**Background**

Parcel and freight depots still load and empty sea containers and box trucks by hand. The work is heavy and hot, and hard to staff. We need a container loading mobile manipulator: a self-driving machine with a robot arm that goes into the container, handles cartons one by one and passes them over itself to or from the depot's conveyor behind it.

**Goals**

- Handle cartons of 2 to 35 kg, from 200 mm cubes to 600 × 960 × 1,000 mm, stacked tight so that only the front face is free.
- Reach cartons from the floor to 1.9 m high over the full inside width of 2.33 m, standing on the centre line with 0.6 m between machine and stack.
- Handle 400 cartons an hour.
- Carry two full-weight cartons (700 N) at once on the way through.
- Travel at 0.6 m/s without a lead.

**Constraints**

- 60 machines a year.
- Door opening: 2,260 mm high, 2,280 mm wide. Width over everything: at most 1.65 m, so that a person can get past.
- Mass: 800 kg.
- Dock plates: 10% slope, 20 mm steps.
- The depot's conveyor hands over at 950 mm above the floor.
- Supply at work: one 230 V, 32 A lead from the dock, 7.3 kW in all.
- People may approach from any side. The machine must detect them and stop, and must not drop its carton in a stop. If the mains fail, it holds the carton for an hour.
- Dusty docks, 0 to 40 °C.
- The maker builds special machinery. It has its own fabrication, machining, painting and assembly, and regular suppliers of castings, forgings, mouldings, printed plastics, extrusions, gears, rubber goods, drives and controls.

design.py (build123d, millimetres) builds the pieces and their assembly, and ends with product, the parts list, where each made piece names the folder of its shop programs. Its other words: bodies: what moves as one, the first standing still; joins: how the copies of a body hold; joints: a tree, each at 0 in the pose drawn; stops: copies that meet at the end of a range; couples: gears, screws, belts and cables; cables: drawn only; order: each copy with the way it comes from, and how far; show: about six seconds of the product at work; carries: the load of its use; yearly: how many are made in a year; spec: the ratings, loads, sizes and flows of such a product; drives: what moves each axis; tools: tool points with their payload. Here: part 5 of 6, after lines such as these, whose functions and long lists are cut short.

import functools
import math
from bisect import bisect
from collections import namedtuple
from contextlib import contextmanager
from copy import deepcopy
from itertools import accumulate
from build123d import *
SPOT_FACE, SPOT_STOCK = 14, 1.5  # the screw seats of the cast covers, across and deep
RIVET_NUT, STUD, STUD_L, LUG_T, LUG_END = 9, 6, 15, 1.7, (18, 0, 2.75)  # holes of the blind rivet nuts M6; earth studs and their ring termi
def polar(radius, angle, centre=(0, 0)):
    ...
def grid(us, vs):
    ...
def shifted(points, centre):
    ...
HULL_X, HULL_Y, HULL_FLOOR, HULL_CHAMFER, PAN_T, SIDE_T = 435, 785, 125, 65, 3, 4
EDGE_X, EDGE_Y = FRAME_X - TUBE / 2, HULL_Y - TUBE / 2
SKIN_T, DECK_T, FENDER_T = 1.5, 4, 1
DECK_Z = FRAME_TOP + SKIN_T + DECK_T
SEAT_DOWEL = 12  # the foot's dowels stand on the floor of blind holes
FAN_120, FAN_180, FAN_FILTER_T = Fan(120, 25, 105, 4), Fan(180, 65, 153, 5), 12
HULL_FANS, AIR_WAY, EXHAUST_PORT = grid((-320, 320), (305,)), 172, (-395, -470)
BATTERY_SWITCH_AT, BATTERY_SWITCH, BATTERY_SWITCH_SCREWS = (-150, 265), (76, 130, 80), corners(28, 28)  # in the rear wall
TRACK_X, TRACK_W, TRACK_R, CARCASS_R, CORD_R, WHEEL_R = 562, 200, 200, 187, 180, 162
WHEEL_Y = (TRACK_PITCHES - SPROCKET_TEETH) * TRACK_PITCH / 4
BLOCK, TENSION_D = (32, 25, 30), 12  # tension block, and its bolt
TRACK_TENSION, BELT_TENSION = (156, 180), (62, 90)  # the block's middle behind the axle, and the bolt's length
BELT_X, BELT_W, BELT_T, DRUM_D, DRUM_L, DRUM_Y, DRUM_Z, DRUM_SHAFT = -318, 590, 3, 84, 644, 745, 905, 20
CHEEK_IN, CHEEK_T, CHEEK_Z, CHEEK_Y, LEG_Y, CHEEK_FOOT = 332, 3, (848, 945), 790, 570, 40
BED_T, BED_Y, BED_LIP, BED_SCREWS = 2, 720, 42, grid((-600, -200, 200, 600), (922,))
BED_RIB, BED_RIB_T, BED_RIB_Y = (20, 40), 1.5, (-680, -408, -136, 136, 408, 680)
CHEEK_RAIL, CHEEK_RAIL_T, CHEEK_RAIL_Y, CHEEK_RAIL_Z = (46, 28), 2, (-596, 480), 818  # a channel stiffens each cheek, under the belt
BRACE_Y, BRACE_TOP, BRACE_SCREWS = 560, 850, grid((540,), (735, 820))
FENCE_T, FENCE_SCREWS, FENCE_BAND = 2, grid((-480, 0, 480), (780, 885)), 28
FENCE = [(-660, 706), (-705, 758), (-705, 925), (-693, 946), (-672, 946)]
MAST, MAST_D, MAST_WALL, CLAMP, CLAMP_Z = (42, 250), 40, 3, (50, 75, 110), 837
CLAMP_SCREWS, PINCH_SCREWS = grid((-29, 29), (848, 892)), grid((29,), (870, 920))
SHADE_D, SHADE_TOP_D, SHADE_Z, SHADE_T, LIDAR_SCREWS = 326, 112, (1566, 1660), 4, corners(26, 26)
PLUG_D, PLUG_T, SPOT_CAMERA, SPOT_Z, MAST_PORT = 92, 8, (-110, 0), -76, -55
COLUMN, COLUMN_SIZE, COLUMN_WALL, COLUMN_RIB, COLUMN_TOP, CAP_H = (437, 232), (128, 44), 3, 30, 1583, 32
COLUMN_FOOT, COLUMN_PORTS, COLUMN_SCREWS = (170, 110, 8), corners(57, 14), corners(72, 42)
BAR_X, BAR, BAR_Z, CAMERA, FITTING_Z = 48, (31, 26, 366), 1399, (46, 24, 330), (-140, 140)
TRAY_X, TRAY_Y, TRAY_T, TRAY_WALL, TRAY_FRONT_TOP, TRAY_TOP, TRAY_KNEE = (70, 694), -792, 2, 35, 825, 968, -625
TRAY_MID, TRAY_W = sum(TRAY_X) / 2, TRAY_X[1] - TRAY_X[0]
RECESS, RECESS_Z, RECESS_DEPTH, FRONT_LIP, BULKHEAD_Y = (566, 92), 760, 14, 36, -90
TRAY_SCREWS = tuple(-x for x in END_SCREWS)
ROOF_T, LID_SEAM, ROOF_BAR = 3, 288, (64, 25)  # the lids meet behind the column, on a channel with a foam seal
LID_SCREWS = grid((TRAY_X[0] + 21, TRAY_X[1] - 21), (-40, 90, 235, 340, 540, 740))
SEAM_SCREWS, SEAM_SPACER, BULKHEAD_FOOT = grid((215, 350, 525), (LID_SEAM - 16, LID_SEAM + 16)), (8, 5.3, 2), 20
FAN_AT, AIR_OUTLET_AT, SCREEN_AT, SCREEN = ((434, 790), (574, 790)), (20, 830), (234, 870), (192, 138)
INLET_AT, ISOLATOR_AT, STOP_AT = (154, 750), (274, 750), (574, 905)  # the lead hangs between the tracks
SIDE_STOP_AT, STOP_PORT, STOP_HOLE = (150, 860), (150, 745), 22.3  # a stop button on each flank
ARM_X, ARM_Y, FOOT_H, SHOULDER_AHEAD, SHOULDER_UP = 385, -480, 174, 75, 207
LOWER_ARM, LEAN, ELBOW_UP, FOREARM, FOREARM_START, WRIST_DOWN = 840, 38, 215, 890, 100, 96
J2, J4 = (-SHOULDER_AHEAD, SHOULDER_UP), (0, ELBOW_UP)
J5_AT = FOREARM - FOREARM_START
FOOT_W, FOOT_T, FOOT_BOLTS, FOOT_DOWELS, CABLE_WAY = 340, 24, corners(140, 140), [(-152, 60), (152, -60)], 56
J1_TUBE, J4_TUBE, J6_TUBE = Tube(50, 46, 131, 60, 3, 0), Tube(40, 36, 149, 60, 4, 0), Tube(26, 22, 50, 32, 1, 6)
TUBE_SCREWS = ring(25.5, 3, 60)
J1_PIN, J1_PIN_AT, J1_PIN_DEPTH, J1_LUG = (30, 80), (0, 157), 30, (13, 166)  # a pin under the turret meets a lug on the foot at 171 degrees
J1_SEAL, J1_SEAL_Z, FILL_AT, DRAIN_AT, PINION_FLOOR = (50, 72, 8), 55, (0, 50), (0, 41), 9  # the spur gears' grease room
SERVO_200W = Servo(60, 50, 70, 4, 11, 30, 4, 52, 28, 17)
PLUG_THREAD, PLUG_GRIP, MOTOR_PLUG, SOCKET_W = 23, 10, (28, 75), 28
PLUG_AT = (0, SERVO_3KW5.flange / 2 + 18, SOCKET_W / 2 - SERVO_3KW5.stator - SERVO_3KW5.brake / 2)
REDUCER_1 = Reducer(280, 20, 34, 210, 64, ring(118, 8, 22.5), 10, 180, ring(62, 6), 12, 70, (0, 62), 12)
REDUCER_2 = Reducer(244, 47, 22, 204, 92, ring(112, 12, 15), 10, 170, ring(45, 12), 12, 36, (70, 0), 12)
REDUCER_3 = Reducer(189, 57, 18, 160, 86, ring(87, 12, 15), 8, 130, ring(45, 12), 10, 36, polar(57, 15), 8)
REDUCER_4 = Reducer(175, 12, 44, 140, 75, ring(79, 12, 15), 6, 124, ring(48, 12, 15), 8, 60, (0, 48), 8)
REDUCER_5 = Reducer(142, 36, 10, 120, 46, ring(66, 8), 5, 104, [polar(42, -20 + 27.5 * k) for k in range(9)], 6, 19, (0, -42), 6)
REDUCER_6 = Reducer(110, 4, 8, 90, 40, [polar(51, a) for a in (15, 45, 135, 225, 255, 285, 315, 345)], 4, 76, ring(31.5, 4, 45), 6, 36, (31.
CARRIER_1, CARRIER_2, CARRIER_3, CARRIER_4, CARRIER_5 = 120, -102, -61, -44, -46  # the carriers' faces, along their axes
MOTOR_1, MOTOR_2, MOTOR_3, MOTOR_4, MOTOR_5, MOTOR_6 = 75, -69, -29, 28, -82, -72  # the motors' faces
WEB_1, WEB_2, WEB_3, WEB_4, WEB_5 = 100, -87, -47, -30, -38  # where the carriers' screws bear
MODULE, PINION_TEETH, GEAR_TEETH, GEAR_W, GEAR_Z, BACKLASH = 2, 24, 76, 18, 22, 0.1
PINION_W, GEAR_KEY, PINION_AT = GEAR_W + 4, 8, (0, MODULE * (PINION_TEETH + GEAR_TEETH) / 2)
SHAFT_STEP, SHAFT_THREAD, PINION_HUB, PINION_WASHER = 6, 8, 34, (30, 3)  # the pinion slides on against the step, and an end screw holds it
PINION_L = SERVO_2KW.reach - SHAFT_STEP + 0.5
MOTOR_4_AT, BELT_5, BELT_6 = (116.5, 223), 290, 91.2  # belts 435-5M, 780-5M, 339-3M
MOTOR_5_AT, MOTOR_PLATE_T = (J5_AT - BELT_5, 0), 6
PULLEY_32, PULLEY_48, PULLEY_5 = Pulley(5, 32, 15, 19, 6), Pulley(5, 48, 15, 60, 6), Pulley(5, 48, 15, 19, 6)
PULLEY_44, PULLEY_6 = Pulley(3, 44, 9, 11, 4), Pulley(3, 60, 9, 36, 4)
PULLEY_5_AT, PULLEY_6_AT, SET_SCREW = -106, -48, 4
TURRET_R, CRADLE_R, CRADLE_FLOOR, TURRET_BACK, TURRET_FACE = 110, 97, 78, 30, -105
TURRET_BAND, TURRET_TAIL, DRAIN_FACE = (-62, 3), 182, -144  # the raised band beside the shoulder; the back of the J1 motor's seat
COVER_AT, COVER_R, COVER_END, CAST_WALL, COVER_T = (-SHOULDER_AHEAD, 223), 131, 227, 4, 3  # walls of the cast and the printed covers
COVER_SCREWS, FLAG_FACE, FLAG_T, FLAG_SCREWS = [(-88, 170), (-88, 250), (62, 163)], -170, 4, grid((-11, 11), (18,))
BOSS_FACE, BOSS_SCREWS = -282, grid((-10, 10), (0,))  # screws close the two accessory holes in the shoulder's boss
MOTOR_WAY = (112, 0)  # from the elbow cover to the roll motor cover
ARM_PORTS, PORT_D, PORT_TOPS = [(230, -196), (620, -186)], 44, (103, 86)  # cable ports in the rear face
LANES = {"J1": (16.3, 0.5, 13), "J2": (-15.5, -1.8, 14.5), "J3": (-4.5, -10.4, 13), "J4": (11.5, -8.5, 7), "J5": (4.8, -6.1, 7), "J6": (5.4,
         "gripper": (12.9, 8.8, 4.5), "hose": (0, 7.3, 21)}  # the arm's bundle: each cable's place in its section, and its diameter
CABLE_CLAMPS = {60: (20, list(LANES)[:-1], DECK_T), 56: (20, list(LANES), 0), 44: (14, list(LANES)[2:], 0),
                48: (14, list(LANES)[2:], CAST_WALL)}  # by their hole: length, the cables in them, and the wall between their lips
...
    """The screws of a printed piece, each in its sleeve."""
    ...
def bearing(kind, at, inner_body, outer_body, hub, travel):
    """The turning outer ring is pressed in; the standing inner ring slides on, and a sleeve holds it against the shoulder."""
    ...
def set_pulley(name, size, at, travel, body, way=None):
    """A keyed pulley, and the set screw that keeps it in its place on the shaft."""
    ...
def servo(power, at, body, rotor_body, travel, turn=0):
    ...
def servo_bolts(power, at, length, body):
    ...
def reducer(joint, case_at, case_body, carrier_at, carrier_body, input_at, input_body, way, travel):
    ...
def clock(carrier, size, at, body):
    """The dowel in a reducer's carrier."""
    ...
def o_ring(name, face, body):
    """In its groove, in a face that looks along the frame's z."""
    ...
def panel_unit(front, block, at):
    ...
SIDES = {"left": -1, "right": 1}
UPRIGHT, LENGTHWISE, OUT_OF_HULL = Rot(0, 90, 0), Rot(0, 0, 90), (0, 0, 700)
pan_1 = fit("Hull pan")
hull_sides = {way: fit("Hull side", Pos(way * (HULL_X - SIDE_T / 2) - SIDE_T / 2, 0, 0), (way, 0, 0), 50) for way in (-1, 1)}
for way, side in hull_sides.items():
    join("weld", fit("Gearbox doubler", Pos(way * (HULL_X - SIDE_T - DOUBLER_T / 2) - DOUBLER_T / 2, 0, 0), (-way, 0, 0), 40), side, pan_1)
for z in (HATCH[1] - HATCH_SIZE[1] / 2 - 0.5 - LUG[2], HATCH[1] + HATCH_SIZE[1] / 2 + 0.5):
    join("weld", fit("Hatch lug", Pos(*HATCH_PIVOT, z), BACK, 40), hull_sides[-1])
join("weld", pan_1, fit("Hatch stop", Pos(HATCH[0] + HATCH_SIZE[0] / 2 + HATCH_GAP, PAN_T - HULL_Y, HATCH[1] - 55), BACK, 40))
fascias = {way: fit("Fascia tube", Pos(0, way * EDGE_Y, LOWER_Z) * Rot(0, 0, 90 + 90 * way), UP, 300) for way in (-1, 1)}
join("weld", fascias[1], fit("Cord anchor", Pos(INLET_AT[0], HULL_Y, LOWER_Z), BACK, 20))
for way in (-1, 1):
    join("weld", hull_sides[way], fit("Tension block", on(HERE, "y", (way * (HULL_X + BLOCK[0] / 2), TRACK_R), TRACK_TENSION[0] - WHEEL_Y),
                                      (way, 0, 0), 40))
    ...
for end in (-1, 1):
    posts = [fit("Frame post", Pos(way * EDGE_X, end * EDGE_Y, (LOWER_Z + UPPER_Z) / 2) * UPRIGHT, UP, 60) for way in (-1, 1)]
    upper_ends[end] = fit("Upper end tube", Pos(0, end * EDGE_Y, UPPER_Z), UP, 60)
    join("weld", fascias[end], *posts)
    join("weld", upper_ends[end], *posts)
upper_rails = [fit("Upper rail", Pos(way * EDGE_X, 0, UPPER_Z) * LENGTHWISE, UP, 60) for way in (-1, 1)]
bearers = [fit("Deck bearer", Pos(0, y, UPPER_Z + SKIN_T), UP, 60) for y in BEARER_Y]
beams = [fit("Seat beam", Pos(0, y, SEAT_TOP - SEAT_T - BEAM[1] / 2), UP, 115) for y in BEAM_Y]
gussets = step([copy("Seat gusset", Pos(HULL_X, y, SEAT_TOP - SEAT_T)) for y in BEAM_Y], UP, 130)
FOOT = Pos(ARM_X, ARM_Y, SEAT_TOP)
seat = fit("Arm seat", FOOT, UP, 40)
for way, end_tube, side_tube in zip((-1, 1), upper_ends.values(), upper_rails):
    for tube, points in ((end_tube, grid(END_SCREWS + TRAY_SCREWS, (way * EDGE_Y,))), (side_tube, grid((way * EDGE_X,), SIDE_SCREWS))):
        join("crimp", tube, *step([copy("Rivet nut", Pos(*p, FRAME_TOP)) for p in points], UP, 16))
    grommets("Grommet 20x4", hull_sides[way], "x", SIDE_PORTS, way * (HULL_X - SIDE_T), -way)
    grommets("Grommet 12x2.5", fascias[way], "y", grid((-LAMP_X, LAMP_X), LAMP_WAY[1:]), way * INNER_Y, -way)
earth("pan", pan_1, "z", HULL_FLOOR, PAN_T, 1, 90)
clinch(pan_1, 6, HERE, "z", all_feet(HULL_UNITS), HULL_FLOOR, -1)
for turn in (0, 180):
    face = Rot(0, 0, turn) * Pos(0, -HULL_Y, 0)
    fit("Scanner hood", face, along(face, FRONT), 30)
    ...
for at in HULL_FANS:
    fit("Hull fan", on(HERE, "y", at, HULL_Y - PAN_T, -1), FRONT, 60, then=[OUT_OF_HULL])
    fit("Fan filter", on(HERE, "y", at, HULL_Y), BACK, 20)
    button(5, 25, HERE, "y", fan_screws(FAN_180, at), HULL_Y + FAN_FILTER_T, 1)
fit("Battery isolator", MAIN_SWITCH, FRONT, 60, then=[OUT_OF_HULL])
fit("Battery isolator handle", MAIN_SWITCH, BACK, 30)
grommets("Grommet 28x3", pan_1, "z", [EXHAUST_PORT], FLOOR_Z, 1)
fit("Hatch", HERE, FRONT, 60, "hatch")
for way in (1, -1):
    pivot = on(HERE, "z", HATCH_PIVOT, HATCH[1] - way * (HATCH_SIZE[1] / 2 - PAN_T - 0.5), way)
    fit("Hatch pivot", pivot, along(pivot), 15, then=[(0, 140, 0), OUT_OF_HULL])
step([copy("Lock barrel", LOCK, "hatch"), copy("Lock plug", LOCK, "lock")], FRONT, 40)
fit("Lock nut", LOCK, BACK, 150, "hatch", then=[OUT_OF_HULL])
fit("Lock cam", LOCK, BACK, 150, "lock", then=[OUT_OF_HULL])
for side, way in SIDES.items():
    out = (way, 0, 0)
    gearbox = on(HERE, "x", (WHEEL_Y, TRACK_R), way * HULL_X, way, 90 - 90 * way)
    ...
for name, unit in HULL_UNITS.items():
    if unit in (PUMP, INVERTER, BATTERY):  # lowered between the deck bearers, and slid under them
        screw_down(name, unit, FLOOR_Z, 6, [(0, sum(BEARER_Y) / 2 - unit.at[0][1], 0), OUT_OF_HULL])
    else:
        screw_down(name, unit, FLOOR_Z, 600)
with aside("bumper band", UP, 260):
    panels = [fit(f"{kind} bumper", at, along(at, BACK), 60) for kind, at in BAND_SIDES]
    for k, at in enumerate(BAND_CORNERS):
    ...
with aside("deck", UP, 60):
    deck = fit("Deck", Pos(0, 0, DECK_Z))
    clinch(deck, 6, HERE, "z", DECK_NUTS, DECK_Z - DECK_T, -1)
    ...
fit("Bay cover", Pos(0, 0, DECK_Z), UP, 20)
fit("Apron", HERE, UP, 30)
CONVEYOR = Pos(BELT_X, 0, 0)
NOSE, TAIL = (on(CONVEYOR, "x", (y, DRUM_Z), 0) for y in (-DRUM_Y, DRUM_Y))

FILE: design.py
with aside("conveyor", UP, 300):
    def cheek_fittings(name, way):
        block = (way * (CHEEK_IN + CHEEK_T + BLOCK[0] / 2), DRUM_Z)
        with aside(name.lower(), (way, 0, 0), 80):
            sheet = fit(name, CONVEYOR)
            join("weld", sheet, fit("Tension block", on(CONVEYOR, "y", block, BELT_TENSION[0] - DRUM_Y), (way, 0, 0), 30))
            at = CONVEYOR * Pos(way * CHEEK_IN, 0, CHEEK_RAIL_Z) * Rot(0, 90 - 90 * way, 0)
            join("weld", sheet, fit("Cheek rail", at, (-way, 0, 0), 30))
            if way > 0:
                earth("cheek", sheet, "x", BELT_X + CHEEK_IN + CHEEK_T, CHEEK_T, -1, 90)
                grommets("Grommet 20x3", sheet, "x", CHEEK_PORTS, CHEEK_IN + CHEEK_T, 1, CONVEYOR)
            else:
                clinch(sheet, 6, CONVEYOR, "x", FENCE_SCREWS, -CHEEK_IN, 1)
                grommets("Grommet 20x3", sheet, "x", [STOP_PORT], -CHEEK_IN, 1, CONVEYOR)
        return block

    def cross_sheet(name, points, way, ribs=()):
        with aside(name.lower(), way, 60):
            sheet = fit(name, CONVEYOR)
            if ribs:
                join("weld", sheet, *step([copy("Bed rib", CONVEYOR * Pos(0, y, BED_TOP - BED_T) * Rot(0, 0, 180 * (y < 0))) for y in ribs], DOWN, 50))
            for side in (-1, 1):
                clinch(sheet, 5, CONVEYOR, "x", points, side * (CHEEK_IN - BED_T), -side)
        button(5, 10, CONVEYOR, "x", points, CHEEK_IN + CHEEK_T, 1)
    blocks = [cheek_fittings("Right cheek", 1)]
    clamp = fit("Mast clamp", Pos(*MAST, CLAMP_Z), RIGHT, 30)
    cap(6, 16, CONVEYOR * Pos(0, MAST[1], 0), "x", CLAMP_SCREWS, CHEEK_IN, -1)
    cross_sheet("Conveyor brace", BRACE_SCREWS, LEFT)
    with aside("nose roller", LEFT, 80):
        roller = fit("Nose roller", NOSE * Pos(0, 0, 4 - DRUM_L / 2), body="nose roller")
        ends = [NOSE * Rot(turn, 0, 0) for turn in (0, 180)]
        hubs = [fit("Nose hub", end * Pos(0, 0, DRUM_L / 2), along(end), 40, "nose roller") for end in ends]
        join("glue", roller, *hubs)  # retaining compound
        fit("Nose shaft", NOSE, LEFT, 760)
        for end, hub in zip(ends, hubs):
            bearing("6204", end * Pos(0, 0, NOSE_JOURNAL), "chassis", "nose roller", hub, 70)
            fit("Nose spacer", end * Pos(0, 0, DRUM_L / 2), along(end), 60)
    drum = step([copy("Drum motor stator", TAIL), copy("Drum motor shell", TAIL, "drum")], LEFT, 60)
    cross_sheet("Slider bed", BED_SCREWS, UP, BED_RIB_Y)
    fit("Conveyor belt", CONVEYOR * Pos(0, 0, DRUM_Z), LEFT, 700)
    blocks.append(cheek_fittings("Left cheek", -1))
    button(5, 10, CONVEYOR, "x", BED_SCREWS + BRACE_SCREWS, -CHEEK_IN - CHEEK_T, -1)
    tensioner(CONVEYOR, blocks, -DRUM_Y, DRUM_SHAFT / 2, *BELT_TENSION)
cap(6, 12, HERE, "z", CHEEK_FEET, DECK_Z + CHEEK_T, 1)
with aside("side fence", LEFT, 80):
    fence = fit("Side fence")
    for y, way in ((-CHEEK_Y, FRONT), (CHEEK_Y - FENCE_T, BACK)):
        join("weld", fence, fit("Fence cap", Pos(0, y, 0), way, 20))
    join("weld", fence, *step([copy("Fence spacer", on(HERE, "x", p, FENCE[1][0] + FENCE_T)) for p in FENCE_SCREWS], RIGHT, 60))
    panel_unit("Stop button", "Stop contacts", on(HERE, "x", SIDE_STOP_AT, FENCE[1][0], -1))
button(6, 60, HERE, "x", FENCE_SCREWS, FENCE[1][0], -1)
HEAD = Pos(*MAST, SHADE_Z[1])
with aside("mast", UP, 120):
    mast = fit("Mast", Pos(*MAST, MAST_Z[0]))
    join("weld", mast, fit("Mast flange", Pos(*MAST, MAST_Z[1]), UP, 20))
join("clamp", clamp, mast)
cap(6, 30, Pos(*MAST, 0), "x", PINCH_SCREWS, 14, 1)

# 6. Camera column, tray and cabinet
POST, TRAY = Pos(*COLUMN, DECK_Z), Pos(TRAY_MID, 0, 0)
with aside("column", UP, 300):
    fit("Column foot", POST)
    column = fit("Column", POST * Pos(0, 0, COLUMN_FOOT[2]), UP, 20)
    button(6, 20, POST, "z", COLUMN_PORTS, 0, -1)
cap(6, 16, POST, "z", COLUMN_SCREWS, COLUMN_FOOT[2], 1, travel=300)
with aside("tray", UP, 300, [(30, 0, 0), (0, 0, COLUMN_TOP - DECK_Z - 290)]):  # lowered over the column, past the mast's flange
    front = fit("Tray front", TRAY)
    join("weld", front, fit("Tray panel", TRAY * Pos(0, TRAY_Y + RECESS_DEPTH, RECESS_Z), BACK, 60))
    bulkhead, back = fit("Bulkhead", TRAY, UP, 30), fit("Cabinet back", TRAY, BACK, 30)
    roof_bar = fit("Roof bar", TRAY, UP, 30)
    for side, way in SIDES.items():
        wall = fit(f"{side.title()} tray wall", TRAY, (way, 0, 0), 60)
        join("weld", wall, front, bulkhead, back, roof_bar)
        clinch(wall, 5, HERE, "z", [p for p in LID_SCREWS if (p[0] - TRAY_MID) * way > 0], TRAY_TOP - TRAY_T, -1)
        join("weld", fit("Tray liner", TRAY * Pos(way * (TRAY_W / 2 - TRAY_WALL - TRAY_T / 2), 0, 0), (-way, 0, 0), 60), wall, bulkhead)
    clinch(wall, 5, HERE, "x", fan_screws(FAN_180, AIR_OUTLET_AT), TRAY_X[1] - TRAY_T, -1)
    fit("Fan filter", on(HERE, "x", AIR_OUTLET_AT, TRAY_X[1]), RIGHT, 20)
    button(5, 16, HERE, "x", fan_screws(FAN_180, AIR_OUTLET_AT), TRAY_X[1] + FAN_FILTER_T, 1)
    clinch(roof_bar, 5, HERE, "z", SEAM_SCREWS, TRAY_TOP - 2 * TRAY_T, -1)
    join("glue", roof_bar, fit("Roof seal", TRAY * Pos(0, 0, TRAY_TOP - SEAL_ROOM), UP, 10))
    join("glue", bulkhead, fit("Bulkhead seal", TRAY * Pos(0, 0, DECK_Z + SEAL_ROOM - SEAL_T), DOWN, 10))
    clinch(back, 4, HERE, "y", shifted(INLET_SCREWS, INLET_AT), HULL_Y - TRAY_T, -1)
    earth("back", back, "y", HULL_Y, TRAY_T, -1, 270, [(-40, 0, 0), OUT_OF_HULL])
    grommets("Grommet 12x2", bulkhead, "y", [CELL_PORT], BULKHEAD_Y, -1)
    panel_unit("Stop button", "Stop contacts", on(HERE, "x", SIDE_STOP_AT, TRAY_X[1]))
    for at in FAN_AT:
        fan = on(HERE, "y", at, HULL_Y - TRAY_T, -1)
        fit("Fan", fan, FRONT, 60)
        button(4, 12, fan, "z", fan_screws(FAN_120), -TRAY_T, -1)
    for front, block, at in (("Stop button", "Stop contacts", STOP_AT), ("Isolator knob", "Isolator", ISOLATOR_AT),
                             ("Touch panel", "Touch panel clamp", SCREEN_AT)):
        panel_unit(front, block, on(HERE, "y", at, HULL_Y))
    cap(4, 10, on(HERE, "y", SCREEN_AT, HULL_Y), "z", SCREEN_SCREWS, -37, -1)
    fit("Mains inlet", on(HERE, "y", INLET_AT, HULL_Y), BACK, 60)
    cap(4, 12, HERE, "y", shifted(INLET_SCREWS, INLET_AT), HULL_Y + 6, 1)
for way in (-1, 1):
    button(6, 20, HERE, "z", grid(TRAY_SCREWS, (way * EDGE_Y,)), DECK_Z + TRAY_T, 1, travel=21, then=[(0, -way * 70, 0), (0, 0, 400)])
join("glue", column, fit("Column seal", Pos(*COLUMN, TRAY_TOP), UP, COLUMN_TOP - TRAY_TOP + 5))
step([copy("Seam spacer", Pos(*p, TRAY_TOP - SEAL_ROOM)) for p in SEAM_SCREWS], UP, 10)
for name, way, travel, then in (("front lid", UP, 16, [(0, -120, 0), (0, 0, 60)]), ("rear lid", UP, 30, ())):
    with aside(name, way, travel, then):
        earth(name, fit(name.capitalize(), TRAY), "z", ROOF_Z, ROOF_T, -1, 180)
button(5, 10, HERE, "z", LID_SCREWS + SEAM_SCREWS, ROOF_Z, 1)
FACE = Pos(COLUMN[0], COLUMN[1] - COLUMN_SIZE[1] / 2, BAR_Z)
step([copy("Light bar", FACE * Pos(x, 0, 0)) for x in (-BAR_X, BAR_X)] + [copy("Depth camera", FACE)], FRONT, 50)
cap(4, 12, FACE, "y", FITTINGS, COLUMN_WALL, 1, travel=60)
fit("Column cap", Pos(*COLUMN, COLUMN_TOP), UP, 20)
sleeved(6, 20, Pos(*COLUMN, COLUMN_TOP), "z", COLUMN_PORTS, 0, 1)
fit("Mast hood", HEAD, UP, 130)
fit("Mast lidar", HEAD, UP, 20)
cap(5, 20, HEAD, "z", LIDAR_SCREWS, -SHADE_T - PLUG_T, -1, travel=150)
fit("Belt camera", HEAD * Pos(*SPOT_CAMERA, SPOT_Z), DOWN, 40)

# 7. The arm, from the foot outward. Dowels clock every joint; the axes are mastered with a level on the machined faces, and zero marks are then stuck on.
TURRET = FOOT * Pos(0, 0, FOOT_H)
ARM = TURRET * Plane((0, *J2), (0, *polar(1, 90 - LEAN)), (0, *polar(1, -LEAN))).location
ELBOW = Pos(*(ARM * Pos(LOWER_ARM, 0, 0)).position)
FORE = ELBOW * Pos(0, -FOREARM_START, ELBOW_UP) * Rot(0, 0, -90)
WRIST = ELBOW * Pos(0, -FOREARM, ELBOW_UP)
TOOL = WRIST * Pos(0, 0, -WRIST_DOWN)
Corner = namedtuple("Corner", "body at bend")


def via(*points, frame=HERE, body="chassis", bend=0):
    return [Corner(body, Vector(world(frame, p)), bend) for p in points]


def lane(place):
    """The corners of one cable of the arm's bundle, from its place in the bundle's section; its bends run beside the bundle's."""
    offset, out = Vector(place[0], 0, -place[1]), []
    ways = [(b.at - a.at).normalized() for a, b in zip(BUNDLE, BUNDLE[1:])]
    for corner, a, b in zip(BUNDLE, ways[:1] + ways, ways + ways[-1:]):
        inward = b - a * a.dot(b)
        bend = corner.bend - offset.dot(inward) / max(inward.length, 1e-6)
        offset -= a * offset.dot(a + b) / a.dot(a + b)
        out.append(Corner(corner.body, corner.at + offset, bend))
        offset -= b * offset.dot(b)
    return out


def cable_clamp(hole, at, leg, holder, body="chassis"):
    """A clamp in a wall's hole, whose mouth is `at`, turned as the bundle lies on that leg of its way."""
    way = (BUNDLE[leg + 1].at - BUNDLE[leg].at).normalized()
    across = lane((1, 0))[leg].at - BUNDLE[leg].at
    middle = Plane((at * Pos(0, 0, -CABLE_CLAMPS[hole][0] / 2)).position, across - way * across.dot(way), way)
    bush = fit(f"Cable clamp {hole}", middle.location, along(at), 25, body)
    join("press", holder, bush)
    return bush, middle.location


in_turret, in_elbow = functools.partial(via, frame=TURRET, body="turret"), functools.partial(via, frame=ELBOW, body="elbow")
in_forearm, in_gripper = functools.partial(via, frame=FORE, body="forearm"), functools.partial(via, frame=TOOL, body="gripper")
in_wrist = functools.partial(via, frame=WRIST, body="wrist")
in_arm = functools.partial(via, frame=ARM, body="lower arm")
CONTROLLER_BACK, BRACKET_TURN = CONTROLLER.at[0][1] + CONTROLLER.size[1] / 2, POD_COVER_BACK + 100
# The arm's bundle: under the deck and through J1; in a sleeve to the lower arm, and through it; in the conduit to the elbow; through J4.
TO_TURRET = (via((HARNESS_PORT[0], CONTROLLER_BACK, 800), (*HARNESS_PORT, 800), (*HARNESS_PORT, 540), (ARM_X, 0, 540), (ARM_X, ARM_Y, 540), bend=70)
             + in_turret((0, 0, 100), (0, 10, 140), bend=75))
# The loop behind the shoulder holds the length that the bundle needs over the hub when the arm leans right forward
SHOULDER_LOOP = in_turret((0, 10, 262), (-15, 110, 325), (-30, 300, 210), bend=76) + in_arm((*ARM_PORTS[0], 290), bend=76)
THROUGH_ARM = in_arm((*ARM_PORTS[0], 0), (440, -204, 0), (*ARM_PORTS[1], 0), bend=72)
# 730 of conduit lie between its two clamps, which come 165 to 320 apart through J3's range; the saddle keeps it in the lower arm's plane.
ELBOW_LOOP = (in_arm((*ARM_PORTS[1], 233), (SADDLE_COLLAR - 30, SADDLE_Y, SADDLE_R), bend=72) + in_arm((LOWER_ARM + 48, SADDLE_Y, SADDLE_R), bend=100)
              + in_elbow((SADDLE_Y, *polar(124.5, 47)), bend=100) + in_elbow((SADDLE_Y, -92, 116), (-133, -92, 263), bend=68)
              + in_elbow((CONDUIT_AT[0], 160, CONDUIT_AT[1]), bend=100)
              + in_elbow((CONDUIT_AT[0], BRACKET_TURN, CONDUIT_AT[1]), (0, BRACKET_TURN, ELBOW_UP), bend=69.5))
BUNDLE = TO_TURRET + SHOULDER_LOOP + THROUGH_ARM + ELBOW_LOOP + in_elbow((0, 140, ELBOW_UP), bend=70) + in_forearm((200, 0, 0), bend=70)

for p in FOOT_DOWELS:
    join("press", seat, dowel(10, 2 * SEAT_DOWEL, FOOT * Pos(*p, -SEAT_DOWEL)))
cable_clamp(HARNESS_HOLE, Pos(*HARNESS_PORT, DECK_Z + (CABLE_CLAMPS[HARNESS_HOLE][0] - DECK_T) / 2), 1, deck)

with aside("arm base", UP, 400):  # the spur gears' room is filled with semi-fluid gear grease through the nipple, until it comes out at the drain
    foot = fit("Foot", FOOT)
    at = FOOT * Pos(0, 0, CARRIER_1)
    o_ring("carrier", at, "chassis")
    with aside("turret", UP, 30):
        turret = fit("Turret", TURRET, body="turret")
        cable_clamp(CABLE_WAY, TURRET * Pos(0, 0, CRADLE_FLOOR), 4, turret, "turret")
        join("press", turret, fit("Shaft seal", on(TURRET, "z", (0, 0), J1_SEAL_Z, -1), DOWN, 60, "turret"),
             dowel(*J1_PIN, on(TURRET, "z", J1_PIN_AT, J1_PIN_DEPTH, -1), "turret"))
        o_ring("flange", on(TURRET, "z", (0, 0), 0, -1), "turret")
        with aside("J1 gearing", DOWN, 60):
            case_1, carrier_1, input_1 = reducer("J1", at, "turret", at, "chassis", at, "J1 input", None, 0)
            join("press", input_1, fit("Turret gear", TURRET * Pos(0, 0, GEAR_Z), UP, 30, "J1 input"))
            clock(carrier_1, REDUCER_1, at, "chassis")
        cap(10, 35, at, "z", REDUCER_1.bolts, REDUCER_1.at + 14, -1, "turret")
        MOTOR_1_AT = on(TURRET, "z", PINION_AT, MOTOR_1, -1, 270)
        o_ring("motor", TURRET * Pos(*PINION_AT, MOTOR_1), "turret")
        with aside("J1 motor", UP, 70):
            motor_1 = servo("2 kW", MOTOR_1_AT, "turret", "J1 rotor", 0, 180 / PINION_TEETH)
            tip = MOTOR_1_AT * Rot(0, 0, 180 / PINION_TEETH) * Pos(0, 0, SHAFT_STEP + PINION_L)
            fit("Turret pinion", tip * Pos(0, 0, -PINION_W), DOWN, 55, "J1 rotor")
            fit("Pinion washer", tip, DOWN, 10, "J1 rotor")
            button(SHAFT_THREAD, 16, tip, "z", [(0, 0)], PINION_WASHER[1], 1, "J1 rotor")
        servo_bolts("2 kW", MOTOR_1_AT, 25, "turret")
        fit("Grease nipple", on(TURRET, "y", FILL_AT, TURRET_TAIL), BACK, 15, "turret")
        fit("Drain plug", on(TURRET, "x", DRAIN_AT, DRAIN_FACE, -1), LEFT, 15, "turret")
        fit("Switch flag", TURRET, LEFT, 20, "turret")
        button(5, 12, TURRET, "x", FLAG_SCREWS, FLAG_FACE - FLAG_T, -1, "turret")
    cap(12, 40, FOOT, "z", REDUCER_1.taps, WEB_1, -1)
    join("glue", foot, fit("J1 cable tube", FOOT * Pos(0, 0, WEB_1), DOWN, 240))  # retaining compound, which seals it
cap(16, 40, FOOT, "z", FOOT_BOLTS, FOOT_T, 1, travel=600)

MOTOR_2_AT, MOTOR_3_AT = on(TURRET, "x", J2, MOTOR_2, -1, 180), on(ELBOW, "x", (0, 0), MOTOR_3, -1, 180)
with aside("lower arm", LEFT, 30, [(0, -500, 400)]):
    lower_arm = fit("Lower arm", ARM, body="lower arm")
    for port, top, leg in zip(ARM_PORTS, PORT_TOPS, (10, 13)):
        cable_clamp(PORT_D, ARM * Pos(*port, top), leg, lower_arm, "lower arm")
    at = on(ARM, "y", (0, 0), CARRIER_2, -1)
    case_2, carrier_2, input_2 = reducer("J2", at, "lower arm", on(TURRET, "x", J2, CARRIER_2, -1), "turret",
                                         MOTOR_2_AT * Pos(0, 0, MOTOR_2 - CARRIER_2), "J2 rotor", RIGHT, 80)
    cap(10, 40, at, "z", REDUCER_2.bolts, REDUCER_2.at, -1, "lower arm")
    clock(carrier_2, REDUCER_2, on(TURRET, "x", J2, CARRIER_2, -1), "turret")
    at = on(ARM, "y", (LOWER_ARM, 0), CARRIER_3, -1)
    case_3, carrier_3, input_3 = reducer("J3", at, "lower arm", on(ELBOW, "x", (0, 0), CARRIER_3, -1), "elbow",
                                         MOTOR_3_AT * Pos(0, 0, MOTOR_3 - CARRIER_3), "J3 rotor", RIGHT, 80)
    cap(8, 30, at, "z", REDUCER_3.bolts, REDUCER_3.at, -1, "lower arm")
    clock(carrier_3, REDUCER_3, on(ELBOW, "x", (0, 0), CARRIER_3, -1), "elbow")
    button(8, 16, ARM, "y", BOSS_SCREWS, BOSS_FACE, -1, "lower arm")
    with aside("saddle", LEFT, 100):
        saddle = fit("Conduit saddle", ARM, body="lower arm")
        at = on(ARM, "x", (SADDLE_Y, SADDLE_R), SADDLE_COLLAR + CONDUIT_WALL / 2, -1)
        join("press", saddle, fit("Conduit clamp", at, along(at), 25, "lower arm"))
    for screw in SADDLE_CUTS:
        sleeved(6, 20, ARM, screw.axis, screw.where, screw.start, 1, "lower arm")
cap(12, 35, TURRET, "x", shifted(REDUCER_2.taps, J2), WEB_2, 1, "turret")
motor_2 = servo("3.5 kW", MOTOR_2_AT, "turret", "J2 rotor", 220)
servo_bolts("3.5 kW", MOTOR_2_AT, 25, "turret")
PLUG_2 = MOTOR_2_AT * Pos(*PLUG_AT)
fit("Motor plug", PLUG_2, LEFT, 20, "turret", then=[(0, 0, 120)])
fit("Shoulder cover", TURRET, RIGHT, 60, "turret", then=[(0, 0, 12), (300, 0, 0)])
button(5, 12, TURRET, "y", COVER_SCREWS[:2], COVER_SEAT, 1, "turret", TURRET_TAIL)
button(5, 12, TURRET, "y", COVER_SCREWS[2:], COVER_SEAT, 1, "turret", 13 + SPOT_STOCK, [(120, 0, 0)])  # from the side, past the J1 motor's corner

elbow = fit("Elbow housing", ELBOW, RIGHT, 60, "elbow")
cap(10, 30, ELBOW, "x", REDUCER_3.taps, WEB_3, 1, "elbow")
motor_3 = servo("2 kW", MOTOR_3_AT, "elbow", "J3 rotor", 170)
servo_bolts("2 kW", MOTOR_3_AT, 25, "elbow")
join("press", elbow, fit("Port plug", on(ELBOW, "y", PORT_AT, PORT_FACE, -1), FRONT, 30, "elbow"))
STOP = ELBOW * Plane((STOP_PAD, 0, 0), (0, *polar(1, STOP_ANGLE)), LEFT).location
with aside("elbow stop", LEFT, 10, [(0, -100, 0), (0, -100, 100)]):
    join("weld", fit("Stop bracket", STOP, body="elbow"), fit("Stop lug", STOP * Pos(STOP_RADIUS, STOP_BASE, STOP_T), LEFT, 20, "elbow"))
    fit("Stop buffer", on(STOP, "y", (STOP_RADIUS, STOP_T + STOP_LUG[2] / 2), STOP_BASE, -1), along(STOP, FRONT), 20, "elbow")
cap(10, 35, STOP, "z", STOP_SCREWS, STOP_T, 1, "elbow")

with aside("forearm", FRONT, 130):
    fit("Forearm", FORE, body="forearm")
    at = on(ELBOW, "y", J4, CARRIER_4, -1)
    case_4, carrier_4, input_4 = reducer("J4", at, "forearm", at, "elbow", at, "J4 input", BACK, 30)
    cap(6, 55, at, "z", REDUCER_4.bolts, REDUCER_4.at, -1, "forearm")
    clock(carrier_4, REDUCER_4, at, "elbow")
    at = on(FORE, "y", (J5_AT, 0), CARRIER_5, -1)
    carrier_at = on(WRIST, "x", (0, 0), CARRIER_5, -1, 180)
    case_5, carrier_5, input_5 = reducer("J5", at, "forearm", carrier_at, "wrist", at, "J5 input", LEFT, 50)
    clock(carrier_5, REDUCER_5, carrier_at, "wrist")
    cap(5, 20, at, "z", [p for k, p in enumerate(REDUCER_5.bolts) if k not in (0, 6)], REDUCER_5.length, 1, "forearm")
    MOTOR_5_FACE = on(FORE, "y", MOTOR_5_AT, MOTOR_5, -1, 90)
    with aside("J5 motor", LEFT, 170):
        fit("Wrist motor plate", MOTOR_5_FACE, body="forearm")
        motor_5 = servo("750 W", MOTOR_5_FACE, "forearm", "J5 rotor", 50)
        servo_bolts("750 W", MOTOR_5_FACE, 14, "forearm")
    button(5, 12, FORE, "y", PLATE_SCREWS, MOTOR_5 - MOTOR_PLATE_T, -1, "forearm")
    pulleys_5 = [set_pulley("Pulley 32", PULLEY_32, on(FORE, "y", MOTOR_5_AT, PULLEY_5_AT, -1, 90), 30, "J5 rotor"),
                 set_pulley("Wrist pulley 48", PULLEY_5, on(FORE, "y", (J5_AT, 0), PULLEY_5_AT, -1), 30, "J5 input")]
    fit("J5 belt", on(FORE, "y", MOTOR_5_AT, PULLEY_5_AT, -1), body="forearm", in_place="wound")  # endless: laid on slack, with its motor slid inward
    fit("Wrist cover", FORE * Rot(0, -OVAL_NESTED, 0), LEFT, 70, "forearm")
    sleeved(5, 12, FORE, "y", OVAL_SCREWS, MOTOR_5, -1, "forearm")
    sleeved(5, 25, FORE, "y", NOSE_SCREWS, MOTOR_5 - REDUCER_5.thick, -1, "forearm")
cap(8, 25, ELBOW, "y", shifted(REDUCER_4.taps, J4), WEB_4, 1, "elbow")
# To change the J4 or the J6 belt, the cables through its hollow pulley are unplugged and drawn back.
MOTOR_4_FACE = on(ELBOW, "y", MOTOR_4_AT, MOTOR_4, -1, 90)
pulleys_4 = [set_pulley("Pulley 48", PULLEY_48, on(ELBOW, "y", J4, 0, -1), 40, "J4 input", BACK)]
fit("J4 belt", on(ELBOW, "y", J4, 0, -1, BELT_4_ANGLE), body="elbow", in_place="wound")  # held open through the plate's window as the motor goes in
fit("Elbow motor plate", ELBOW, BACK, 20, "elbow")
with aside("J4 motor", BACK, 50):
    motor_4 = servo("750 W", MOTOR_4_FACE, "elbow", "J4 rotor", 0)
    pulleys_4.insert(0, set_pulley("Pulley 32", PULLEY_32, MOTOR_4_FACE * Pos(0, 0, MOTOR_4), 30, "J4 rotor"))
servo_bolts("750 W", MOTOR_4_FACE, 14, "elbow")
button(5, 16, ELBOW, "y", POD_SCREWS, MOTOR_4, 1, "elbow")
fit("J4 cable tube", on(ELBOW, "y", J4, MOTOR_4, -1), BACK, J4_TUBE.length + 4, "elbow")
cap(4, 10, ELBOW, "y", shifted(TUBE_SCREWS, J4), MOTOR_4 + J4_TUBE.thick, 1, "elbow")
fit("Elbow cover", ELBOW, RIGHT, 120, "elbow")
sleeved(5, 12, ELBOW, "x", TUB_SCREWS, ELBOW_RIM, 1, "elbow")
with aside("roll cover", BACK, 260):
    roll_cover = fit("Roll motor cover", ELBOW, body="elbow")
    bracket = fit("Conduit bracket", ELBOW, BACK, 20, "elbow")
    button(5, 12, ELBOW, "y", BRACKET_SCREWS, BRACKET_SEAT, -1, "elbow", 260)
    join("press", bracket, fit("Conduit clamp", on(ELBOW, "y", CONDUIT_AT, POD_COVER_BACK + CONDUIT_WALL / 2), BACK, 25, "elbow"))
cap(5, 10, ELBOW, "y", POD_COVER_SCREWS, TAB_SEAT, 1, "elbow", 180)
pod_bush, at = cable_clamp(POD_PORT, on(ELBOW, "y", J4, POD_COVER_BACK + (CABLE_CLAMPS[POD_PORT][0] - CAST_WALL) / 2), len(BUNDLE) - 3, roll_cover, "elbow")
HOSE_JOINT = at * Pos(*LANES["hose"][:2])
join("press", pod_bush, fit("Hose reducer", HOSE_JOINT, BACK, 45, "elbow"))

with aside("wrist", RIGHT, 30):
    fit("Wrist plate", WRIST, body="wrist")
    MOTOR_6_FACE = on(WRIST, "z", (0, BELT_6), MOTOR_6)
    motor_6 = servo("200 W", MOTOR_6_FACE, "wrist", "J6 rotor", 50)
    servo_bolts("200 W", MOTOR_6_FACE, 16, "wrist")
    step([copy("Nut M4", WRIST * Pos(*p, WRIST_SPLIT), "wrist") for p in servo_screws(SERVO_200W, (0, BELT_6))], UP, 10)
    case_6, carrier_6, input_6 = reducer("J6", TOOL, "wrist", TOOL, "gripper", TOOL, "J6 input", DOWN, 50)
    pulleys_6 = [set_pulley("Pulley 44", PULLEY_44, WRIST * Pos(0, BELT_6, PULLEY_6_AT), 20, "J6 rotor"),
                 set_pulley("Hollow pulley 60", PULLEY_6, WRIST * Pos(0, 0, PULLEY_6_AT), 20, "J6 input")]
    fit("J6 belt", WRIST * Pos(0, 0, PULLEY_6_AT) * LENGTHWISE, body="wrist", in_place="wound")  # laid on slack, with its motor slid inward
    with aside("wrist top", UP, 60):
        join("press", fit("Wrist housing", WRIST, body="wrist"),
             fit("J6 cable tube", on(WRIST, "z", (0, 0), BELT_ROOF - J6_TUBE.thick, -1), DOWN, 40, "wrist"))
        button(4, 6, WRIST, "x", WRIST_BOSS_SCREWS, WRIST_BOSS, 1, "wrist")
    cap(4, 35, TOOL, "z", REDUCER_6.bolts, REDUCER_6.at, -1, "wrist")
cap(6, 16, WRIST, "x", REDUCER_5.taps, WEB_5, 1, "wrist")
WRIST_CLIP = on(WRIST, "x", (0, 0), CLIP_FACE, 1, 270)
fit("Cable clip 7", WRIST_CLIP, RIGHT, 20, "wrist")
button(5, 10, WRIST_CLIP, "z", [(0, 0)], 2 * CLIP_T, 1, "wrist")

# 8. The gripper
grip, grip_cap = functools.partial(fit, body="gripper"), functools.partial(cap, body="gripper")
BAR_FRAME, MODULE_AT = TOOL * Pos(0, 0, CARRIER_TOP - CARRIER[2]), [TOOL * Pos(x, 0, BLOCK_TOP) for x in BLOCK_X]
clock(carrier_6, REDUCER_6, TOOL, "gripper")
grip("Tool adapter", TOOL, DOWN, 20)
grip_cap(6, 25, TOOL, "z", REDUCER_6.taps, -ADAPTER_FLANGE[1], -1)


def housing(name, at, way, travel):
    with aside(f"housing {len(places.get('End cap', [])) // 2 + 1}", way, travel):
        grip(name, at)
        for turn in (0, 180):
            end = at * Rot(0, 0, turn) * Pos(0, HOUSING[1] / 2, 0)
            grip("End cap", end, along(end, BACK), 10)
            button(4, 10, end, "y", END_SCREWS_4, END_T, 1, "gripper")


housing("Middle valve housing", MODULE_AT[1], DOWN, 60)
with aside("carrier", DOWN, 80):
    bar = grip("Gripper carrier", BAR_FRAME)
    join("press", bar, *(dowel(5, 12, TOOL * Pos(*p, CARRIER_TOP - 6), "gripper") for p in ADAPTER_DOWELS))
    grip("Hose nipple", TOOL * Pos(0, 0, CARRIER_TOP), UP, 15)
    step([copy("Zone valve", TOOL * Pos(x + VALVE_X, 0, CARRIER_TOP), "gripper") for x in BLOCK_X], UP, 20)
    grip_cap(4, 20, TOOL, "z", on_blocks(grid((VALVE_X,), VALVE_SCREWS)), CARRIER_TOP + VALVE[2] - 8, 1)
    step([copy("Valve silencer", on(TOOL, "x", (VALVE_VENT[0], CARRIER_TOP + VALVE_VENT[1]), x + VALVE_X + VALVE[0] / 2), "gripper") for x in BLOCK_X],
         RIGHT, 10)
    grip("Cable clip 5", TOOL * Pos(*GRIPPER_CLIP, CARRIER_TOP), UP, 15)
    button(5, 8, TOOL, "z", [GRIPPER_CLIP], CARRIER_TOP + 2 * CLIP_T, 1, "gripper")
    PCB = TOOL * Pos(*BOARD_AT, CARRIER_TOP + BOARD_LIFT)
    step([copy("Board spacer", PCB * Pos(*p, -BOARD_LIFT), "gripper") for p in BOARD_HOLES], UP, 10)
    grip("Valve board", PCB, UP, 10)
    grip_cap(3, 12, PCB, "z", BOARD_HOLES, BOARD[2], 1)
grip_cap(6, 20, BAR_FRAME, "z", ADAPTER_SCREWS, ADAPTER_SEAT, -1)
grip("Carrier gasket", BAR_FRAME * Pos(0, 0, SEAL_ROOM - SEAL_T), DOWN, 10)
for k, at in enumerate(MODULE_AT):
    with aside(f"block {k + 1}", DOWN, 50):
        grip("Gripper block", at)
        step([copy("Suction cup", at * Pos(*p, -GRIP_BLOCK[2]), "gripper") for p in CUPS], DOWN, 15)
        grip("Block gasket", at * Pos(0, 0, LEDGE - SEAL_ROOM), UP, 15)
        grip("Block lid", at, UP, 15)
        button(5, 16, at, "z", LID_SCREWS_4, 0, 1, "gripper")
        grip("Pressure sensor", at * Pos(*SENSOR_AT), UP, 10)
    button(6, 35, TOOL, "z", shifted(BLOCK_SCREWS, (BLOCK_X[k], 0)), CARRIER_TOP, 1, "gripper")
for at in MODULE_AT[::2]:
    housing("Valve housing", at, UP, 60)
grip_cap(5, 65, TOOL, "z", on_blocks(HOUSING_SCREWS), BLOCK_TOP + HOUSING[2], 1)


def hinge(name, parent, child, frame, axis, **more):
    return {"name": name, "type": "hinge", "on": parent, "moves": child, "at": world(frame), "axis": list(axis), **more}


def shaft(name, parent, frame, axis):
    return hinge(name, parent, name, frame, axis)


def geared(follower, driver, ratio, between, **more):
    return {"follows": follower, "drive": driver, "ratio": ratio, "between": between, **more}


def belted(follower, driver, between, belt):
    return {"follows": follower, "drive": driver, "between": between, "belt": belt}


# Cables
cables = []


def cable(d, *ways, finish="black rubber"):
    """A cable along straights from corner to corner, with the corners' own bends, or else the widest that fit between them, up to 4.7 times its diameter."""
    run = [corner for way in ways for corner in way]
    legs = [b.at - a.at for a, b in zip(run, run[1:])]
    turns = [0, *(math.tan(math.radians(a.get_angle(b)) / 2) for a, b in zip(legs, legs[1:])), 0]
    room = [(leg.length - 1) / max(a + b, 0.01) for leg, a, b in zip(legs, turns, turns[1:])]
    through = [(run[0].body, run[0].at, legs[0])]
    for k in range(1, len(legs)):
        (body, at, bend), came, goes = run[k], legs[k - 1].normalized(), legs[k].normalized()
        radius = bend if all(corner.bend for corner in run[k - 1:k + 2]) else min(4.7 * d, *room[k - 1:k + 1])
        back = max(turns[k] * radius, 0.3)
        middle = [(body, at + (goes - came).normalized() * (math.hypot(back, radius) - radius), came + goes)] if turns[k] > 0.5 else []
        through += [(body, at - came * back, came), *middle, (body, at + goes * back, goes)]
    through.append((run[-1].body, run[-1].at, legs[-1]))
    cables.append({"d": d, "finish": finish, "through": [[body, [round(v, 3) for v in at], [round(v, 5) for v in leg.normalized()]]
                                                         for body, at, leg in through]})


def socket(power, face, body, lead):
    size = SERVOS[power][0]
    return via(*((0, size.flange / 2 + out, -size.stator - size.brake / 2) for out in (lead, 0)), frame=face, body=body)


def terminal(unit, dx=0, rise=60, floor=FLOOR_Z, index=0):
    (x, y), (_, length, high) = unit.at[index], unit.size
    return via(*((x + dx, y + length / 2 - 17, floor + high + up) for up in (rise, 0)))


def module(name, dx=0, side=-1, rise=50):
    """From a terminal on the front or rear shoulder of a rail module, upward."""
    return via(*((MODULES[name][1] + dx, 35 * side, 52 + up) for up in (0, rise)), frame=RAIL)


def link(d, first, dx, second, du, rise, side=1):
    """From a terminal of one rail module to a rear terminal of another."""
    cable(d, module(first, dx, side, rise), module(second, du, 1, rise)[::-1])


def below_deck(name, dx, z, dy=0):
    x = min(RAIL_AT[0] + MODULES[name][1] + dx, WIRE_SLOT[1])
    return module(name, dx) + via((x, WIRE_SLOT[2] + dy, DECK_Z + 102), (x, WIRE_SLOT[2] + dy, z))


def up_through(port, dx, dy, low, high):
    """Through a grommet of the deck, into the conveyor."""
    return via(*((DECK_PORTS[port][0] + dx, DECK_PORTS[port][1] + dy, z) for z in (low, high)))


def earth_wire(name, *ways):
    end, _, axis = LUG_END
    cable(4, *ways, via((end + 30, 0, axis + 6), (end + 6, 0, axis), LUG_END, frame=earth_lugs[name]), finish="green rubber")


PANEL_Y, PUMP_TOP = HULL_Y - TRAY_T, FLOOR_Z + PUMP.size[2]
BOARD_TOP, CARRIER_EDGE = CARRIER_TOP + BOARD_LIFT + BOARD[2], CARRIER[1] / 2 - 3.5


def riser(name, z):
    """A cable of the bundle, through the turret's clamp and on to a height."""
    *below, top = lane(LANES[name])[:6]
    return below + [Corner("turret", Vector(top.at.X, top.at.Y, TURRET.position.Z + up), 0) for up in (CRADLE_FLOOR - 3, z)]


# Rails: 230 V 32 A from the inlet, through isolator and breaker, to three branch breakers. 32 A, behind the contactor: arm controller 26 A, and,
#   through a fourth breaker of 6 A, belt drive 2 A. Every lead behind a 32 A breaker is of 4 mm2.
#   Before the contactor, so that a stop keeps the vacuum: 10 A, through the inverter's bypass and the pump's relay, pump 4 A.
#   6 A, through the charger's relay: charger 5 A. The PLC closes that relay whenever the battery falls under 80%, at work too, and its mirror contact
#   holds the arm controller to 21 A until the battery is full: 32 A at most.
#   The lead comes from a spring reel on the dock, and its grip hooks into the cord anchor. If it fails, the arm's brakes close, and the inverter runs the
#   pump from the battery: half a charge holds the carton for 1.5 hours. The PLC lets it do so only while a carton hangs, and flashes the lamps.
#   Earth: a stud each on hull, deck, cabinet, lids and conveyor; the arm by its motors' cables.
#   48 V 150 A from the battery, through its isolator in the rear wall, to the switchgear; both isolators locked off leave nothing live behind them.
#   Ahead of the contactors, so that a stop leaves the controls and the pump on: the inverter, and the converter, 24 V 20 A to the fuse terminals.
#   Behind them: both travel drives.
# Arm controller: J1, J3 (12 A, 35 peak, 1.5 mm2), J2 (20 A, 35 peak, 2.5 mm2), J4, J5 (5 A) and J6 (2 A), each by one cable for power, 24 V brake and encoder;
#   the braking resistor; the encoders' battery; the gripper's 24 V and signals. It shares its 6 kW among the axes, and slows a path that would ask more.
#   It lifts a carton only once the sensors show the vacuum that its weight and hold need, and counts on 10.5 N for each covered cup.
# Valve board: three zone valves and three vacuum sensors. Without current a valve joins its zone to the vacuum; with current it vents the zone.
# Travel drives: motor, brake and encoder of each track by one cable. Belt drive: the drum motor.
# Safety controller: three stop buttons and four scanners, in two channels. A scanner's outer field slows the tool to 250 mm/s. A button or an inner field
#   gives a stop of category 1: the drives brake under power, and 0.6 s later it takes the arm's torque off, drops the mains contactor and the
#   switchgear's contactors, and all brakes close. With a carton, J2's safe speed is 60 degrees a second, from which it stops in 7 degrees.
#   At long reach J2 is slower still, and held to 3000 N m, so that no stop tips the machine.
# PLC: lamps, light bars, four fans, the relays of pump and charger, the inverter, the belt drive and the travel drives' bus.
# Network switch: computer, controller and touch panel; it powers lidar and both cameras.
cable(LANES["J1"][2], riser("J1", 124), in_turret((145, 6, 100)), socket("2 kW", MOTOR_1_AT, "turret", 60))
PLUG_Z = SHOULDER_UP + PLUG_AT[1]
cable(LANES["J2"][2], riser("J2", 105), in_turret((-38, 15, 160), (-38, 15, PLUG_Z), (-38, J2[0], PLUG_Z)),
      via((0, 0, MOTOR_PLUG[1]), frame=PLUG_2, body="turret"), finish="orange rubber")

cable(SHOULDER_SLEEVE_D, in_turret((0, 10, 160), bend=76), SHOULDER_LOOP, in_arm((*ARM_PORTS[0], PORT_TOPS[0] + 1), bend=76))  # braided, tied at both ends
cable(CONDUIT_D, in_arm((*ARM_PORTS[1], PORT_TOPS[1] + 1), bend=72), ELBOW_LOOP, in_elbow((0, POD_COVER_BACK + 6, ELBOW_UP), bend=72))
cable(LANES["J3"][2], lane(LANES["J3"])[:-1], in_elbow((MOTOR_WAY[0], 100, 142)), socket("2 kW", MOTOR_3_AT, "elbow", 75))
cable(LANES["J4"][2], lane(LANES["J4"])[:-1], socket("750 W", MOTOR_4_FACE, "elbow", 30))
# A bow in the forearm lets the J5 motor be plugged outside; two more feed the hose and the gripper's cable as the wrist pitches.
cable(LANES["J5"][2], lane(LANES["J5"]), in_forearm((265, -10, 55), (335, 20, -45)), socket("750 W", MOTOR_5_FACE, "forearm", 70))
# J6's cable bows to a clip on the J5 axis, so that its free length is the same at every pitch.
CLIP_X, GRIP_CLIP_Z = CLIP_FACE + clip_rise(7), CARRIER_TOP + clip_rise(5)
cable(LANES["J6"][2], lane(LANES["J6"]), in_forearm((420, -14, -47), (545, -14, -45), (615, -14, -36)),
      in_wrist((CLIP_X, 80, 70), *((CLIP_X, CLIPS[7], z) for z in (70, -4, -27)), (-10, 147, -29)), socket("200 W", MOTOR_6_FACE, "wrist", 26))
cable(LANES["gripper"][2], lane(LANES["gripper"]), in_forearm((300, -108, -10), (400, -24, -50), (550, -24, -48), (650, -9, -20)),
      in_wrist((-8.2, 0, -14)),
      in_gripper((-8.2, 0, -10), (-10.1, 0, -60), (-10.1, 0, ADAPTER_PORT + 12), (-10.1, 0, ADAPTER_PORT - 3), (-36, 0, ADAPTER_PORT - 4), (-70, 0, GRIP_CLIP_Z), (-118, 0, GRIP_CLIP_Z),
                 (-140, -CARRIER_EDGE, -119), (-180, -CARRIER_EDGE, -119), (BOARD_AT[0] + 20, ARM_PLUG, BOARD_TOP + 3)))
# Vacuum: wire-reinforced hose of 16 bore from the pump through tank and filter to the elbow, and of 12 bore through forearm and wrist; 21 of the pump's 25 m3/h
# reach the gripper. The pump's exhaust leaves through the floor.
FILTER_OUT, FILTER_IN = shifted(grid(FILTER_PORTS, (0,)), FILTER.at[0])
(PUMP_IN, PUMP_OUT), (TANK_OUT, TANK_IN) = shifted(PUMP_PORTS, PUMP.at[0]), shifted(TANK_PORTS, TANK.at[0])
TANK_TOP, FILTER_TOP = FLOOR_Z + TANK.size[2], FLOOR_Z + FILTER.size[2]
hose = functools.partial(cable, LANES["hose"][2], finish="dark grey rubber")
hose(via((*PUMP_OUT, PUMP_TOP), (*PUMP_OUT, 440), (*EXHAUST_PORT, 440), (*EXHAUST_PORT, HULL_FLOOR - 12)))
hose(via((*PUMP_IN, PUMP_TOP), (*PUMP_IN, 445), (*TANK_OUT, 405), (*TANK_OUT, TANK_TOP)))
hose(via((*TANK_IN, TANK_TOP), (*TANK_IN, 470), (*FILTER_OUT, 470), (*FILTER_OUT, FILTER_TOP)))
hose(via((*FILTER_IN, FILTER_TOP), (*FILTER_IN, 540)), lane(LANES["hose"])[4:-2], via((0, 0, -HOSE_REDUCER_L / 2), frame=HOSE_JOINT, body="elbow", bend=70))
cable(WRIST_HOSE[1], via((0, 0, HOSE_REDUCER_L / 2), frame=HOSE_JOINT, body="elbow"), lane(LANES["hose"])[-2:],
      in_forearm((295, -105, 30), (400, -38, -50), (550, -34, -48), (660, 2.6, 16)), in_wrist((2.6, 0, 16), (2.6, 0, -34)),
      in_gripper((2.6, 0, -10), (0, 0, -70), (0, 0, CARRIER_TOP + 30)), finish="dark grey rubber")
for k, x in enumerate(BLOCK_X):
    z, valve, sensor = BOARD_TOP + 1.4 + 2.5 * k, x + VALVE_X - VALVE[0] / 2, (x + SENSOR_AT[0], SENSOR_AT[1] + 8)
    past = [(-185, CARRIER_EDGE, z), (valve - 30, CARRIER_EDGE, z)] if k else []
    cable(2.5, in_gripper((BOARD_AT[0] + 20, VALVE_PLUGS[k], BOARD_TOP + 2), *past, (valve - 10, 36, z), (valve, 36, z)))
    cable(2.5, in_gripper((*sensor, BLOCK_TOP + 15), (sensor[0], -80, BLOCK_TOP + 15), (sensor[0], -64, z), (sensor[0], -CARRIER_EDGE, z),
                          (-190, -CARRIER_EDGE, z), (BOARD_AT[0] + 20, SENSOR_PLUGS[k], BOARD_TOP + 2)))

# 230 V
cable(12, via(*((x, y, INLET_AT[1]) for x, y in ((INLET_AT[0] - 10, HULL_Y - 34), (INLET_AT[0] - 10, 650), (ISOLATOR_AT[0] - 12, 650),
                                                 (ISOLATOR_AT[0] - 12, PANEL_Y - 56)))))
cable(12, via((ISOLATOR_AT[0] + 12, PANEL_Y - 56, 760), (ISOLATOR_AT[0] + 24, 665, 770), (480, 660, 880)), module("Breaker", 0, 1, 140)[::-1])
link(12, "Breaker", 0, "Branch breakers", -9, 50, -1)
link(12, "Branch breakers", -27, "Mains contactor", -10, 65, -1)
link(7, "Branch breakers", 9, "Charger relay", 0, 80, -1)
cable(8, below_deck("Branch breakers", -9, 600, -12), terminal(INVERTER, 20, 300))
cable(8, module("Pump relay", 4, 1, 125), via(*((WIRE_SLOT[1] - 14, WIRE_SLOT[2] + 12, z) for z in (DECK_Z + 177, 585))), terminal(INVERTER, 0, 290))
link(12, "Mains contactor", 15, "Branch breakers", 27, 110, -1)
link(7, "Branch breakers", 27, "Belt drive", 10, 92, -1)
cable(12, module("Mains contactor", 0, -1, 115), via((560, 300, 860), (560, CONTROLLER_BACK, 860)))
cable(8, below_deck("Charger relay", 0, 600, 12), terminal(CHARGER, -50, 300))
cable(8, below_deck("Pump relay", 0, 560), via(*((PUMP.at[0][0], PUMP.at[0][1] + 60, z) for z in (480, PUMP_TOP - 20))))
cable(7, below_deck("Belt drive", -10, 620, 12), up_through(1, 0, 3, 620, 745),
      via((CHEEK_IN - 40, *CHEEK_PORTS[1]), (CHEEK_IN + 32, *CHEEK_PORTS[1]), (CHEEK_IN + 53, DRUM_Y, DRUM_Z), (CHEEK_IN + 16, DRUM_Y, DRUM_Z),
          frame=CONVEYOR))
cable(8, via((185, CONTROLLER_BACK, 850), (185, 260, 850)), terminal(RESISTOR, 0, 60, DECK_Z))
# Earth, 6 mm2, green and yellow
cable(4, via((INLET_AT[0], HULL_Y - 34, INLET_AT[1] - 12), (INLET_AT[0], 715, INLET_AT[1] - 12), (INLET_AT[0], 680, 800), (570, 675, 800)),
      module("Earth terminals", 2, 1, 45)[::-1], finish="green rubber")
earth_wire("deck", module("Earth terminals", -9, 1, 30), via((535, 670, 773), (525, 680, 705)))
earth_wire("back", module("Earth terminals", 9, 1, 30), via((645, 690, 773), (645, 765, 750)))
earth_wire("rear lid", module("Earth terminals", -3, 1, 100), via((520, 610, 900)))
earth_wire("front lid", module("Earth terminals", 3, -1, 100), via((540, 330, 880), (530, 215, 940)))
earth_wire("pan", below_deck("Earth terminals", -3, 500, -12), via((0, 320, 400), (0, 325, 150)))
earth_wire("cheek", below_deck("Earth terminals", -9, 640, -6), up_through(1, 0, -4, 640, 730), via((-40, 400, 712)))
# 48 V
SWITCH_TOP = BATTERY_SWITCH_AT[1] + BATTERY_SWITCH[1] / 2
for dx, colour in ((-18, "black rubber"), (18, "red rubber")):  # minus and plus, 35 mm2
    line, load = (via(*((BATTERY_SWITCH_AT[0] + dx, HULL_Y - y, SWITCH_TOP + up) for up in (rise, 0))) for y, rise in ((66, 110), (24, 65)))
    cable(12, terminal(BATTERY, dx, 82)[::-1], line, finish=colour)
    cable(12, load[::-1], via((dx - 30, 600, 395)), terminal(SWITCHGEAR, dx + 10, 137), finish=colour)
cable(9, terminal(CHARGER, 50, 160)[::-1], terminal(SWITCHGEAR, -28, 110))
cable(9, terminal(SWITCHGEAR, -40, 90)[::-1], terminal(CONVERTER, -20, 170))
cable(14, terminal(SWITCHGEAR, 48, 120)[::-1], terminal(INVERTER, 50, 180))
for k, way in enumerate(SIDES.values()):
    cable(14, terminal(SWITCHGEAR, -52 - 14 * k, 75 - 25 * k)[::-1], terminal(TRAVEL_DRIVE, -way * 20, 145 - 25 * k, index=k))
    cable(14, terminal(TRAVEL_DRIVE, way * 25, 140, index=k)[::-1], via(*((way * 250, WHEEL_Y, TRACK_R + up) for up in (128, 62))),
          finish="orange rubber")
    cable(5, below_deck("PLC", -40 + 8 * k, 520), terminal(TRAVEL_DRIVE, 0, 200, index=k))
# 24 V, stop circuit and network
cable(9, below_deck("Fuse terminals", -10, 580), terminal(CONVERTER, 20, 300))
link(5, "Fuse terminals", -15, "Safety controller", 12, 80, -1)
link(5, "Fuse terminals", -4, "PLC", 42, 40)
link(5, "Fuse terminals", 4, "Network switch", 10, 50)
cable(6, module("Fuse terminals", 4, -1, 85), terminal(COMPUTER, -40, 65, DECK_Z))
cable(6, module("Fuse terminals", 12, -1, 125), via((330, 300, 870), (330, CONTROLLER_BACK, 870)))  # brakes and gripper
cable(5, module("Fuse terminals", 12, 1, 135), via(*((SCREEN_AT[0] - 30, y, SCREEN_AT[1] + 40) for y in (690, HULL_Y - 34))))
link(5, "PLC", -28, "Network switch", -8, 45)
link(4, "PLC", 26, "Belt drive", -18, 65)
link(4, "PLC", 18, "Pump relay", -5, 105)
link(4, "PLC", 34, "Charger relay", -5, 120)
cable(4, module("Charger relay", 5, -1, 150), via((530, 300, 895), (530, CONTROLLER_BACK, 895)))  # mirror contact
cable(5, below_deck("PLC", 44, 570, 12), terminal(INVERTER, -40, 320))  # release, and mains alarm
link(4, "PLC", 10, "Safety controller", -18, 25)
link(4, "Safety controller", 0, "Mains contactor", 0, 115)
cable(5, module("Safety controller", 18, -1, 140), via((360, 300, 885), (360, CONTROLLER_BACK, 885)))  # safe torque off, delayed
cable(5, module("Safety controller", 10, -1, 150), via((345, 300, 895), (345, CONTROLLER_BACK, 895)))  # powered stop, and safe speed
cable(5, below_deck("Safety controller", -16, 550), terminal(SWITCHGEAR, 66, 230))
cable(5, module("Safety controller", -10, 1, 170), via(*((STOP_AT[0], y, STOP_AT[1]) for y in (680, PANEL_Y - 44))))
LEFT_STOP, RIGHT_STOP = FENCE[1][0] + 25, TRAY_X[1] - 25
cable(5, below_deck("Safety controller", -8, 610), up_through(0, -4, 0, 610, CHEEK_PORTS[0][1]),
      via((-560, STOP_PORT[0], CHEEK_PORTS[0][1]), (-615, *STOP_PORT), (LEFT_STOP, *STOP_PORT), (LEFT_STOP, SIDE_STOP_AT[0], SIDE_STOP_AT[1] - 20)))
